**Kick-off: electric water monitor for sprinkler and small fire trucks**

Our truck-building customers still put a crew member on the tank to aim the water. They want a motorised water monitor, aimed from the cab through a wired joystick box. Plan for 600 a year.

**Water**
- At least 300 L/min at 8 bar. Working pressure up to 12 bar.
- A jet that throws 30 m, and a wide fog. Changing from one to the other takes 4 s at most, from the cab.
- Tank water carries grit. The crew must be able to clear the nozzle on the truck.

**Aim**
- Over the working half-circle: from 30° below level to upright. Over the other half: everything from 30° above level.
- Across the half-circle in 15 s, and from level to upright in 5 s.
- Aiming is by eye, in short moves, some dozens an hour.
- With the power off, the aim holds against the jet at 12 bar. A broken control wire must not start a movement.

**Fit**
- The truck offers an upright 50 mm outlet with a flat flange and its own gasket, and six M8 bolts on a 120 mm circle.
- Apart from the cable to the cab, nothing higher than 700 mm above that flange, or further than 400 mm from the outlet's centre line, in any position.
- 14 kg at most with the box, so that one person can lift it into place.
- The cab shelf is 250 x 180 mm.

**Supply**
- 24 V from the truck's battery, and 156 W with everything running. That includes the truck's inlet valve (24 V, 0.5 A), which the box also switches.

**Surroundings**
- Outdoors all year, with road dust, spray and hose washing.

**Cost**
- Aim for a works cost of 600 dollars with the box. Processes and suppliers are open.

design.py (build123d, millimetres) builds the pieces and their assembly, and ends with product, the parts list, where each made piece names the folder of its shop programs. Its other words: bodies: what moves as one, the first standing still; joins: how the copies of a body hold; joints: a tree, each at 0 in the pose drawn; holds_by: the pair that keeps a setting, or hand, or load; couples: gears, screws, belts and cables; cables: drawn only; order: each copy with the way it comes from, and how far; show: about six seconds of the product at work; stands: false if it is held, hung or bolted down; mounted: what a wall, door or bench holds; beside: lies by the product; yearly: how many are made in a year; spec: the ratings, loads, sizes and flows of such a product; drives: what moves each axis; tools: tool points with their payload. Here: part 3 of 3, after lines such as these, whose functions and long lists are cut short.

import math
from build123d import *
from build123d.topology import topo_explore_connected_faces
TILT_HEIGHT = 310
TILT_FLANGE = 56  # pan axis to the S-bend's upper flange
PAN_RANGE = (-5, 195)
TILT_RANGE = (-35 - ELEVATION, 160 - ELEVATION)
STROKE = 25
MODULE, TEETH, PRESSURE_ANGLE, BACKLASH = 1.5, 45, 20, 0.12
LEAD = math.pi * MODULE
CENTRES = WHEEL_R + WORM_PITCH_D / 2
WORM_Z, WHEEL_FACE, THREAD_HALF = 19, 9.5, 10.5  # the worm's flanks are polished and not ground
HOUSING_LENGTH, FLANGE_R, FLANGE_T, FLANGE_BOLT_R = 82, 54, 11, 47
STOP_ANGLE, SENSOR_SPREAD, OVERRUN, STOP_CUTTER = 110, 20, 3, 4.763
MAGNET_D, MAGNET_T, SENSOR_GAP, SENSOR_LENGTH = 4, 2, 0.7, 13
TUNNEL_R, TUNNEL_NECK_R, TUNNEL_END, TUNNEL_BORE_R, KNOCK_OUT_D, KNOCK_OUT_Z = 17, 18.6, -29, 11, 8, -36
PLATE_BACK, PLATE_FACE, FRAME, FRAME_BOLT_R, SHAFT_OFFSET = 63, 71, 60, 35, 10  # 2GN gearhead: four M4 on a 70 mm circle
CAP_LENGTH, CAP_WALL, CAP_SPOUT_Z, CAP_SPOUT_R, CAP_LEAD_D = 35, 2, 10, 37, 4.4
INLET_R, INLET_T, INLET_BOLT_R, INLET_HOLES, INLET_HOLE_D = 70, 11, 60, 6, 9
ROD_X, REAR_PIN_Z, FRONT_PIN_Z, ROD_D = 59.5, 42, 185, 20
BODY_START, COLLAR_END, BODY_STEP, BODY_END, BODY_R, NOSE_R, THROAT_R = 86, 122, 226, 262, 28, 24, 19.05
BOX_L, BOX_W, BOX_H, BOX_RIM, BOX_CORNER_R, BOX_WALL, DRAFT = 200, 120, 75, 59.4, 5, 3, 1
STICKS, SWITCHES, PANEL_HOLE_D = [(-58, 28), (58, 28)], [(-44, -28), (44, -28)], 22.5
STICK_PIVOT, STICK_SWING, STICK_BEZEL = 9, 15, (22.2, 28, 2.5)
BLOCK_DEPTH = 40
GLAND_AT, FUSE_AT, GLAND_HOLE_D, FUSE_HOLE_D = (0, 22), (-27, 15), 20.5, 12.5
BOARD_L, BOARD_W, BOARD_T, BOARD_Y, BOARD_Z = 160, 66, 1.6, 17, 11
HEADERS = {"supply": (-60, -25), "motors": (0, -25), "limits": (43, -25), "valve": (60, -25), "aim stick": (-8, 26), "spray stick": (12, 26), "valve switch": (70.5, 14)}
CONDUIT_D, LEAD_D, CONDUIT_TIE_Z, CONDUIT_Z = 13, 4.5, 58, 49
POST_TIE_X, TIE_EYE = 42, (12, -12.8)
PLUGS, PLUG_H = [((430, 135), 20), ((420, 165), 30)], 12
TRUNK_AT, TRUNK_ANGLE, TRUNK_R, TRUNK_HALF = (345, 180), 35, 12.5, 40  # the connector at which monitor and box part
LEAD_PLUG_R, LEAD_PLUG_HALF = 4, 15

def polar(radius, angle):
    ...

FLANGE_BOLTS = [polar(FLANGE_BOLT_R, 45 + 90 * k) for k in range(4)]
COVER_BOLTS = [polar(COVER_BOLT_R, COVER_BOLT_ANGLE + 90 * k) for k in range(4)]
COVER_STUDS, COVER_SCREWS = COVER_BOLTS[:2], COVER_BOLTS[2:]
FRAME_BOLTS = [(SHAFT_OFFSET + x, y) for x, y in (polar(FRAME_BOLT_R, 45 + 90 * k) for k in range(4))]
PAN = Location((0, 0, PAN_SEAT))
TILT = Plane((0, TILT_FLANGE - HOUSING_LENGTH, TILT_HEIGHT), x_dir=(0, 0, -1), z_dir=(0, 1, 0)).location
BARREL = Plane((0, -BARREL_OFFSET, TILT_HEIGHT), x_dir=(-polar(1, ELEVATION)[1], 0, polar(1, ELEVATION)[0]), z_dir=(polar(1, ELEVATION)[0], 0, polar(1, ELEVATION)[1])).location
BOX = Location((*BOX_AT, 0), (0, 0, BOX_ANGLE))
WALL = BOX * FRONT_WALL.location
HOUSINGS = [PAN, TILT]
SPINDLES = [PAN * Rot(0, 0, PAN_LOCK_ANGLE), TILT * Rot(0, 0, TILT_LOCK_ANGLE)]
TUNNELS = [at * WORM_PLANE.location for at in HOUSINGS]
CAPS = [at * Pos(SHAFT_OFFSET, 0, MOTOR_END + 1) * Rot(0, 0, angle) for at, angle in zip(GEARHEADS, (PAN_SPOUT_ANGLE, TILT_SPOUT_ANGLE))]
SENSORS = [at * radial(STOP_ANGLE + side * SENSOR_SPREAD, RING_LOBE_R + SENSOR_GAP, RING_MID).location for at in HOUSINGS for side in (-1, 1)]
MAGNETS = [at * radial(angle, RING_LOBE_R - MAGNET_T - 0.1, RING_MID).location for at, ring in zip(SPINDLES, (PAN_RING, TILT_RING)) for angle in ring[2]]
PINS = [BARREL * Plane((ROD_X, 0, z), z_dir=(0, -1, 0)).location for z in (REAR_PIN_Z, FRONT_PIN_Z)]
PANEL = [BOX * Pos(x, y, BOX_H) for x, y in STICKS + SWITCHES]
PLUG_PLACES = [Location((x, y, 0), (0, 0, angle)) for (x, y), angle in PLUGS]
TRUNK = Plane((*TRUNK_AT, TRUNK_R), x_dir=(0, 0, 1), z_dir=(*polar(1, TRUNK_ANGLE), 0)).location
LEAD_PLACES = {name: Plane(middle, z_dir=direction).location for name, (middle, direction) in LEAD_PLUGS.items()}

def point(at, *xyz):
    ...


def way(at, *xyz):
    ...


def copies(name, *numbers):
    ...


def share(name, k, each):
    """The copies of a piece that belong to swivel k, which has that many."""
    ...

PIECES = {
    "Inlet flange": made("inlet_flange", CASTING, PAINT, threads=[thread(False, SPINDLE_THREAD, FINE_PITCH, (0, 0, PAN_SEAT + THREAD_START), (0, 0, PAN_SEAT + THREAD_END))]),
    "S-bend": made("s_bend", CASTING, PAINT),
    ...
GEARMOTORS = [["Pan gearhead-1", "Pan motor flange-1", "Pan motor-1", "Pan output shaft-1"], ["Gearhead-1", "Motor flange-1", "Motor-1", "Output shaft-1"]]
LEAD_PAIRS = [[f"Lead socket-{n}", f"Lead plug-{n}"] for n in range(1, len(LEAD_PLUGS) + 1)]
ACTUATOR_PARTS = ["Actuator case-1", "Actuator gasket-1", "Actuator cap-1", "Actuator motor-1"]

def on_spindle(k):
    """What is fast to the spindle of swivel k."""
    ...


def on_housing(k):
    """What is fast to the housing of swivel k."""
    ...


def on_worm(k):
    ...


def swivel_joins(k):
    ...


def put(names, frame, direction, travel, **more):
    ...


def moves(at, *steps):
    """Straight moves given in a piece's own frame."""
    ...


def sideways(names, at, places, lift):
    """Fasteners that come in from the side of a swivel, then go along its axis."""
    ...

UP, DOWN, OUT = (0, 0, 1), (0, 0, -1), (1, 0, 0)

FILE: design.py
def swivel_steps(k, name):
    """Builds swivel k on its neck: the inlet flange or the elbow."""
    at, spindle, tunnel = HOUSINGS[k - 1], SPINDLES[k - 1], TUNNELS[k - 1]
    ring, rings = f"{name.capitalize()} stop ring-1", lambda bearing: [f"{bearing} inner ring-{k}", f"{bearing} outer ring-{k}"]
    return [
        {"group": f"{name} cover", "steps": [{"put": [f"Housing cover-{k}"]}, put(f"Dust ring-{k}", at, DOWN, 10)]},
        put(f"@{name} cover", at, UP, 15),
        {"group": f"{name} spindle", "steps": [{"put": [f"Spindle-{k}"]}, put(rings("Thrust bearing"), at, DOWN, 54), put(f"Spindle O-ring-{k}", at, DOWN, 8)]},
        put(f"@{name} spindle", at, UP, 45),  # screwed in by hand to the neck's floor, then back until its slot shows in the lock screw's hole
        put(f"Lock screw-{k}", spindle, OUT, 22),
        put(f"Key-{k}", spindle, OUT, 8), put(f"Worm wheel-{k}", at, UP, 68),
        {"group": f"{name} stops", "steps": [{"put": [ring]}, *(put(f"Magnet-{n}", MAGNETS[n - 1], UP, 5) for n in (2 * k - 1, 2 * k))]},
        put(f"@{name} stops", at, UP, 52), put(f"Spindle nut-{k}", at, UP, 41), put(f"Cover O-ring-{k}", at, UP, 78),
        {"group": f"{name} housing", "steps": [
            {"put": [f"Gear housing-{k}"]}, put(f"Grease ring-{k}", at, UP, 30), put(rings("Guide bearing"), at, DOWN, 55), put(f"End bearing-{k}", tunnel, UP, 96),
            put(share("Cover stud", k, 2), at, DOWN, 12)]},
        put(f"@{name} housing", at, UP, 95),  # the guide bearing finds the spindle before the bore reaches the wheel
        put(f"Lip seal-{k}", at, UP, 20),
        *sideways(share("Cover screw", k, 2), at, COVER_SCREWS, 36), *sideways(share("Cover spring washer", k, 4), at, COVER_BOLTS, -8),
        *sideways(share("Cover nut", k, 4), at, COVER_BOLTS, -6), *sideways([f"Ear screw-{k}"], at, COVER_STUDS, 14),
        put(f"Stop screw-{k}", at, (*polar(1, STOP_ANGLE), 0), 15),
        *(put(f"{part}-{n}", SENSORS[n - 1], UP, 12) for n in (2 * k - 1, 2 * k) for part in ("Reed sensor", "Sensor nut")),
        put(f"Grease nipple-{k}", at, (-1, 0, 0), 8),
        {"group": f"{name} worm", "steps": [{"put": [f"Worm-{k}"]}, put(rings("Worm bearing"), tunnel, UP, 15), put(f"Circlip-{k}", tunnel, UP, 6)]},
        put(f"@{name} worm", tunnel, UP, 96, lead=round(LEAD, 4), at=point(tunnel, 0, 0, 0)),
        put(f"Gland ring-{k}", tunnel, UP, 10), put(f"Gearhead O-ring-{k}", tunnel, UP, 5), put(GEARMOTORS[k - 1], tunnel, UP, 34),
        put(share("Motor screw", k, 4), tunnel, UP, 100),
        *({"put": [nut], "path": moves(tunnel, (0, 0, -7.5), (0, math.copysign(60, y), 0))} for nut, (_, y) in zip(share("Motor nut", k, 4), FRAME_BOLTS)),
        put(f"Motor cap-{k}", tunnel, UP, 38),
        put(f"Flange O-ring-{k}", at, UP, 5)]


def flange_steps(k):
    lifts = {"Flange screw": 35.2, "Flange washer": -13.5, "Flange spring washer": -12, "Flange nut": -10.5}
    return [step for name, lift in lifts.items() for step in sideways(share(name, k, 4), HOUSINGS[k - 1], FLANGE_BOLTS, lift)]

ORDER = [
    {"put": ["Inlet flange-1"]}, *swivel_steps(1, "pan"),
    put("S-bend-1", PAN, UP, 10), *flange_steps(1),
    {"group": "tilt unit", "steps": [{"put": ["Elbow-1"]}, *swivel_steps(2, "tilt")]},
    put("@tilt unit", TILT, DOWN, 100), *flange_steps(2),
    {"group": "core", "steps": [{"put": ["Straightener-1"]}, put("Stem-1", BARREL, UP, 18)]},  # tightened by its flats while they are in the open
    {"group": "nozzle", "steps": [
        {"put": ["Nozzle body-1"]}, put("@core", BARREL, DOWN, 170), put("Baffle-1", BARREL, UP, 26), put("Baffle washer-1", BARREL, UP, 16), put("Baffle screw-1", BARREL, UP, 26),
        put("Nozzle O-ring-1", BARREL, DOWN, 20), put("Sleeve O-ring-1", BARREL, UP, 110), put("Sleeve O-ring-2", BARREL, UP, 56),
        {"put": ["Rear guide strip-1", "Front guide strip-1"], "in_place": "wound"}]},
    put("@nozzle", BARREL, UP, 20),
    put("Pattern sleeve-1", BARREL, UP, 138), put("Front ring-1", BARREL, UP, 48), put("Retaining screw-1", BARREL, OUT, 44),
    put([*ACTUATOR_PARTS, "Actuator rod-1"], BARREL, OUT, 35),
    put(copies("Actuator bolt", 1, 2), PINS[0], UP, 42), put(copies("Actuator nut", 1, 2), PINS[0], DOWN, 12),
    put("Control box-1", BOX, UP, 80), put("Driver board-1", BOX, UP, 55), put(share("Board screw", 1, 8), BOX, UP, 60),
    put("Fuse holder-1", WALL, UP, 28), put("Fuse holder nut-1", WALL, DOWN, 25), put("Conduit gland-1", WALL, UP, 14), put("Gland nut-1", WALL, DOWN, 10),
    put("Lid gasket-1", BOX, UP, 5),
    {"group": "panel", "steps": [
        {"put": ["Lid-1"]}, put(copies("Joystick bezel", 1, 2), BOX, UP, 5), *(put([f"{unit} {a}-1", f"{unit} {b}-1"], BOX, UP, 15) for unit, a, b in (
            ("Aim joystick", "head", "lever"), ("Spray joystick", "head", "lever"), ("Power switch", "bezel", "knob"), ("Valve switch", "bezel", "knob"))),
        put(share("Contact block", 1, 4), BOX, DOWN, 15)]},
    put("@panel", BOX, UP, 32), put(share("Lid screw", 1, 4), BOX, UP, 28),
    {"put": ["Post tie-1", "Conduit tie-1"], "in_place": "tied"}, put(["Battery plug-1", "Valve plug-1"], BOX, UP, 20),
    put(["Harness socket-1", "Harness plug-1"], BOX, UP, 30),
    *(put(pair, Location(), side, 30) for pair, side in zip(LEAD_PAIRS, (DOWN, DOWN, DOWN, (0, 1, 0), (0, 1, 0), DOWN, DOWN)))]


def cable(d, finish, *runs):
    """Each run is a body, a frame and stations in that frame. A station is a point, or a point and the way the cable leaves it."""
    stations = [(body, at, station) for body, at, *rest in runs for station in rest]
    spots = [Vector(point(at, *station[:3])) for _, at, station in stations]
    through = []
    for k, (body, at, station) in enumerate(stations):
        legs = [(b - a).normalized() for a, b in zip(spots[max(k - 1, 0):], spots[max(k, 1):k + 2])]
        through.append([body, list(spots[k]), way(at, *station[3:]) if station[3:] else way(WORLD, *sum(legs, Vector()))])
    return {"d": d, "finish": finish, "through": through}


def header(name, across, direction):
    """A station in the plug of a board header."""
    return (HEADERS[name][0] + across, HEADERS[name][1] + BOARD_Y, BOARD_Z + BOARD_T + 3, *direction)


def lead(d, name, device, harness):
    """A device's lead as far as its plug, and the harness's lead from the socket on."""
    at = LEAD_PLACES[name]
    return cable(d, BLACK, *device, ("turret", at, (0, 0, -LEAD_PLUG_HALF, *UP))), cable(d, BLACK, ("turret", at, (0, 0, LEAD_PLUG_HALF, *UP)), ("turret", WORLD, *harness))


def spout(k):
    return "turret", CAPS[k], (FRAME / 2, 0, -CAP_SPOUT_Z, *OUT), (CAP_SPOUT_R + 2, 0, -CAP_SPOUT_Z, *OUT)


WORLD, BLACK, RED = Location(), "black rubber", "red plastic"
BACK, TERMINALS = (0, 1, 0), BOX_H - BOX_WALL - BLOCK_DEPTH
GLAND_END = (GLAND_AT[0], -46, GLAND_AT[1], *BACK)
CONDUIT_TOP = (-CONDUIT_Z, TILT_FLANGE - HOUSING_LENGTH + WORM_Z, TILT_HEIGHT - CENTRES - TUNNEL_R - 5)
CONDUIT_RUN = [("base", WALL, (*GLAND_AT, -11, *UP), (*GLAND_AT, 30, *UP)),
               ("base", WORLD, (380, -182, 15), (430, -222, 8), (510, -222, 7), (580, -150, 7), (592, -40, 22), (537, 58, 63), (447, 80, 76), (380, 86, 64), (335, 92, 44))]
BREAK_OUT = (-59, -33, 95)  # where the pan leads leave the conduit

# Supply: the truck's 24 V battery, 6.5 A with every drive at its rating and 8.5 A with all stalled, through the 10 A fuse and the red switch, which is the stop and cuts every drive.
# 3.3 V, 2 mA, from the board's regulator U4: the drivers' reference and mode pins.
# Pan motor, 2.5 A: H-bridge U1; tilt motor, 2 A: U2; actuator, 1.5 A: U3. All by 1 mm2 cores from J2 through the conduit.
# Each bridge chops its motor's current at a limit, starting or stalled: 2.9 A for pan and tilt, 2.2 A for the actuator. It brakes the motor while both its inputs are high.
# The aim stick (J5) pulls the inputs of U1 and U2 low, and the spray stick (J6) those of U3.
# The four reed switches (J3, through the conduit) lie in series with the aim stick's contacts, and open at the ends of travel; the actuator has its own end switches.
# The green switch (J7, the outer two of four poles) feeds the truck's inlet valve, 0.5 A, from J4 (two poles) through the conduit and the valve plug.
# That branch has 3 A contacts and thin cores, and so a 2 A fuse of its own (F1) in a holder on the board
# The six motor cores and five limit cores pass the twelve-pole connector, where monitor and box part, and each motor and switch has a two-pole connector of its own.
# The conduit is corrugated, holds loose cores, and has a sealed shrink boot wherever leads leave it; it is drawn smooth, and the leads in it sheathed
CABLES = [
    cable(CONDUIT_D, "black plastic", *CONDUIT_RUN, ("base", WORLD, (300, 122, 22)), ("base", TRUNK, (0, 0, -TRUNK_HALF, *UP))),
    cable(CONDUIT_D, "black plastic", ("base", TRUNK, (0, 0, TRUNK_HALF, *UP)),
          ("base", WORLD, (430, 240, 7), (520, 246, 7), (596, 175, 10), (555, 90, 35), (450, 55, 33), (340, 36, 32), (243, 18, 32), (172, -5, 35, -0.85, -0.5, -0.08)),
          ("turret", WORLD, (-26, -66, 44, -0.9, 0.2, 0.4), BREAK_OUT, (-59, -22, 150), (-52, -10, 200), (*CONDUIT_TOP[:2], 228, *UP), (*CONDUIT_TOP, *UP))),
    # the battery and valve leads, two cores each, leave the conduit behind the box
    cable(6, BLACK, *CONDUIT_RUN, ("base", WORLD, (300, 80, 36), (279, 56, 50), (285, 44, 80), (299, 50, 110), (322, 56, 125), (345, 62, 106), (378, 66, 72), (398, 104, 24)), ("base", PLUG_PLACES[0], (0, 0, PLUG_H / 2, *OUT))),
    cable(6, BLACK, *CONDUIT_RUN, ("base", WORLD, (310, 80, 42), (295, 62, 56), (299, 52, 80), (308, 62, 106), (325, 78, 113), (350, 104, 88), (375, 128, 30)), ("base", PLUG_PLACES[1], (0, 0, PLUG_H / 2, *OUT))),
    # the actuator lead hangs in a belly that is long enough for the lowest elevation
    *lead(LEAD_D, "actuator", [("barrel", BARREL, (108.5, 18.5, 61, 0.7, 0.7, 0), (110, 34, 48), (85, 27, 33), (POST_TIE_X + 4, TIE_EYE[0], REAR_PIN_Z + TIE_EYE[1], -1, 0, 0),
                                (POST_TIE_X - 2, TIE_EYE[0], REAR_PIN_Z + TIE_EYE[1], -1, 0, 0), (33, 25, 8)),
                               ("turret", WORLD, (-29, -140, 306), (-33, -136, 276), (-41, -104, 259))], [(-48, -24, 250), CONDUIT_TOP]),
    # motor leads
    *lead(4, "tilt motor", [spout(1), ("turret", WORLD, (-188, -35, 229), (-160, -22, 233))], [(-66, -6, 233), CONDUIT_TOP]),
    *lead(4, "pan motor", [spout(0), ("turret", WORLD, (8, 178, 46))], [(0, 92, 56), (-30, 56, 72), (-55, 10, 93), BREAK_OUT]),
    # limit switch leads, two cores each, short enough to turn with the switch as it is screwed in
    *(run for name, at, device, harness in zip(("pan limit 1", "pan limit 2", "tilt limit 1", "tilt limit 2"), SENSORS, (
        [(3, 60, 89), (3, 71, 96)], [(-35, 47, 84), (-24, 58, 79), (-4, 62, 78), (2, 72, 84)], [(-53, 10, 303)], [(-44, 12, 338), (-45, 19, 312)]), (
        [(-52, 60, 97), (-53, 10, 97), BREAK_OUT], [(-54, 60, 90), (-56, 10, 95), BREAK_OUT], [(-53, 10, 243), CONDUIT_TOP], [(-45, 11, 242), CONDUIT_TOP]))
      for run in lead(3, name, [("turret", at, (0, 0, SENSOR_LENGTH, *UP)), ("turret", WORLD, *device)], harness)),
    # in the box
    cable(2.5, RED, ("base", BOX, GLAND_END, (-6, -28, 21), (-18, -21, 17), (FUSE_AT[0], -33, FUSE_AT[1], 0, -1, 0))),
    cable(2.5, BLACK, ("base", BOX, GLAND_END, (-10, -24, 26), (-34, -10, 27), header("supply", 2, DOWN))),
    cable(5, BLACK, ("base", BOX, GLAND_END, (0, -24, 28), header("motors", 0, DOWN))),
    cable(3.5, BLACK, ("base", BOX, GLAND_END, (10, -24, 25), (28, -10, 26), header("limits", 0, DOWN))),
    cable(3, BLACK, ("base", BOX, GLAND_END, (18, -28, 20), (48, -16, 25), header("valve", 0, DOWN))),
    # to the lid, each with a loop, so that the lid can be lifted and the plugs pulled
    cable(2.5, RED, ("base", BOX, (FUSE_AT[0] - 5, -38, FUSE_AT[1], -1, 0, 0), (-56, -47, 12), (-80, -42, 11), (-78, -27, 12), (-56, -31, 17), (SWITCHES[0][0], -36, TERMINALS, *UP))),
    cable(2.5, RED, ("base", BOX, (SWITCHES[0][0] - 8, -24, TERMINALS, *DOWN), (-68, -24, 22), (-86, -18, 34), (-86, -4, 52), (-68, -3, 50), header("supply", -2, DOWN))),
    cable(3.5, BLACK, ("base", BOX, (STICKS[0][0] + 20, STICKS[0][1] + 8, TERMINALS + 8, *OUT), (-24, 28, 54), (-20, 4, 60), (-10, -6, 46), (-10, 16, 38), (-10, 38, 34), header("aim stick", 0, DOWN))),
    cable(3, BLACK, ("base", BOX, (STICKS[1][0] - 20, STICKS[1][1] + 8, TERMINALS + 8, -1, 0, 0), (24, 28, 54), (20, 4, 60), (10, -6, 46), (10, 16, 38), (10, 38, 34), header("spray stick", 0, DOWN))),
    cable(3, BLACK, ("base", BOX, (SWITCHES[1][0] + 14, SWITCHES[1][1] + 15, TERMINALS + 4, *BACK), (66, 0, 50), (82, -4, 60), (90, 8, 44), (87, 24, 29), (77, 30, 27), header("valve switch", 0, DOWN)))]

product = {
    "name": "Electric truck water monitor with joystick box",
    "yearly": 600,
    "pieces": PIECES,
    "bodies": {
        "base": ["Inlet flange-1", *on_spindle(1)],
        "turret": ["S-bend-1", "Conduit tie-1", *on_housing(1), *on_housing(2), *sum(LEAD_PAIRS, [])],
        "barrel": ["Elbow-1", *on_spindle(2), "Nozzle body-1", "Nozzle O-ring-1", *copies("Sleeve O-ring", 1, 2), "Rear guide strip-1", "Front guide strip-1",
                   "Straightener-1", "Stem-1", "Baffle-1", "Baffle washer-1", "Baffle screw-1", *ACTUATOR_PARTS, "Actuator bolt-1", "Actuator nut-1", "Post tie-1"],
        "sleeve": ["Pattern sleeve-1", "Front ring-1", "Retaining screw-1", "Actuator rod-1", "Actuator bolt-2", "Actuator nut-2"],
        "pan worm": on_worm(1), "tilt worm": on_worm(2),
        "aim stick": ["Aim joystick lever-1"], "spray stick": ["Spray joystick lever-1"], "power knob": ["Power switch knob-1"], "valve knob": ["Valve switch knob-1"]},
    "joins": [*swivel_joins(1), *swivel_joins(2), ["Straightener-1", "Nozzle body-1", "press"], ["Front ring-1", "Pattern sleeve-1", "snap"],
              # thread locker: strong on the stem, medium on the others
              ["Nozzle body-1", "Elbow-1", "glue"], ["Stem-1", "Straightener-1", "glue"], ["Baffle screw-1", "Stem-1", "glue"], ["Retaining screw-1", "Pattern sleeve-1", "glue"],
              ["Post tie-1", "Elbow-1", "tie"], ["Conduit tie-1", "Gear housing-2", "tie"]],
    "joints": [
        {"name": "pan", "type": "hinge", "on": "base", "moves": "turret", "at": point(PAN, 0, 0, WORM_Z), "axis": [0, 0, 1], "range": list(PAN_RANGE)},
        {"name": "tilt", "type": "hinge", "on": "turret", "moves": "barrel", "at": point(TILT, 0, 0, WORM_Z), "axis": [0, -1, 0], "range": list(TILT_RANGE)},
        {"name": "pattern", "type": "slide", "on": "barrel", "moves": "sleeve", "at": point(BARREL, 0, 0, FRONT_PIN_Z), "axis": way(BARREL, *UP), "range": [0, STROKE]},
        *({"name": name, "type": "hinge", "on": "turret", "moves": name, "at": point(at, 0, 0, 0), "axis": way(at, *UP)} for name, at in zip(("pan worm", "tilt worm"), TUNNELS)),
        # the sticks' centring springs and the knobs' detents lie inside the bought heads, and the aim stick leans four ways but doesn't twist
        {"name": "aim stick", "type": "ball", "on": "base", "moves": "aim stick", "at": point(PANEL[0], 0, 0, STICK_PIVOT), "axis": [0, 0, 1],
         "range": [-STICK_SWING, STICK_SWING], "holds_by": ["Aim joystick head-1", "Aim joystick lever-1"]},
        {"name": "spray stick", "type": "hinge", "on": "base", "moves": "spray stick", "at": point(PANEL[1], 0, 0, STICK_PIVOT), "axis": way(BOX, *OUT),
         "range": [-STICK_SWING, STICK_SWING], "holds_by": ["Spray joystick head-1", "Spray joystick lever-1"]},
        *({"name": f"{name} knob", "type": "hinge", "on": "base", "moves": f"{name} knob", "at": point(at, 0, 0, 4), "axis": [0, 0, 1], "range": [0, 90],
           "holds_by": [f"{name.capitalize()} switch bezel-1", f"{name.capitalize()} switch knob-1"]} for name, at in zip(("power", "valve"), PANEL[2:]))],
    "couples": [{"follows": f"{name} worm", "drive": name, "ratio": TEETH, "between": [f"Worm-{k}", f"Worm wheel-{k}"]} for k, name in ((1, "pan"), (2, "tilt"))],
    # Pan: 40 W at 2800 rpm is 0.136 N m; through 25:1 at 73% and 45:1 at 40% that is 45 N m at 15 degrees a second. At 1.2 MPa a level jet asks 34 N m, seals and bearings 5.
    # Tilt: 30 W is 0.1 N m; through 15:1 at 81% that is 22 N m at 24 degrees a second. The jet asks nothing of it.
    # The peaks are what the drivers' 2.9 A give, 0.16 N m at either motor: 2.9 N m at the pan's gearhead, which may carry 3.
    "drives": [{"joint": "pan", "by": ["Pan gearhead-1", "Pan output shaft-1"], "rated": 45, "peak": 53, "speed": 15},
               {"joint": "tilt", "by": ["Gearhead-1", "Output shaft-1"], "rated": 22, "peak": 35, "speed": 24},
               {"joint": "pattern", "by": ["Actuator case-1", "Actuator rod-1"], "rated": 500, "peak": 750, "speed": 8}],
    "tools": [{"on": "Baffle-1", "at": point(BARREL, 0, 0, BODY_END), "payload_kg": 0.4}],  # the water in the barrel
    "cables": CABLES,
    "order": ORDER,
    "show": [{"move": {"tilt": -30}, "seconds": 1}, {"move": {"pattern": STROKE}, "seconds": 1}, {"move": {"pan": 150, "tilt": -10}, "seconds": 2}, {"move": {"tilt": 100}, "seconds": 1.2},
             {"move": {"pan": 0, "tilt": 0, "pattern": 0}, "seconds": 2}],
    "stands": False,
    "mounted": ["Inlet flange-1"],
    "beside": ["Control box-1"],
    "spec": {
        "grams": 11500,
        "volts": 24, "watts": 156,
        "mates": [["Inlet flange-1", f"PCD {2 * INLET_BOLT_R}"]],
        "flows": [{"of": "water", "bar": 12, "in": [0, 0, 3], "out": point(BARREL, 22.3, 0, BODY_END + 0.5), "bore": 1}],
        # the reaction of the slit's effective 145 mm2 at 1.2 MPa
        "loads": [{"on": "Nozzle body-1", "newtons": 350, "way": way(BARREL, *DOWN)}, {"in": "S-bend-1", "bar": 12}, {"in": "Elbow-1", "bar": 12}]},
}
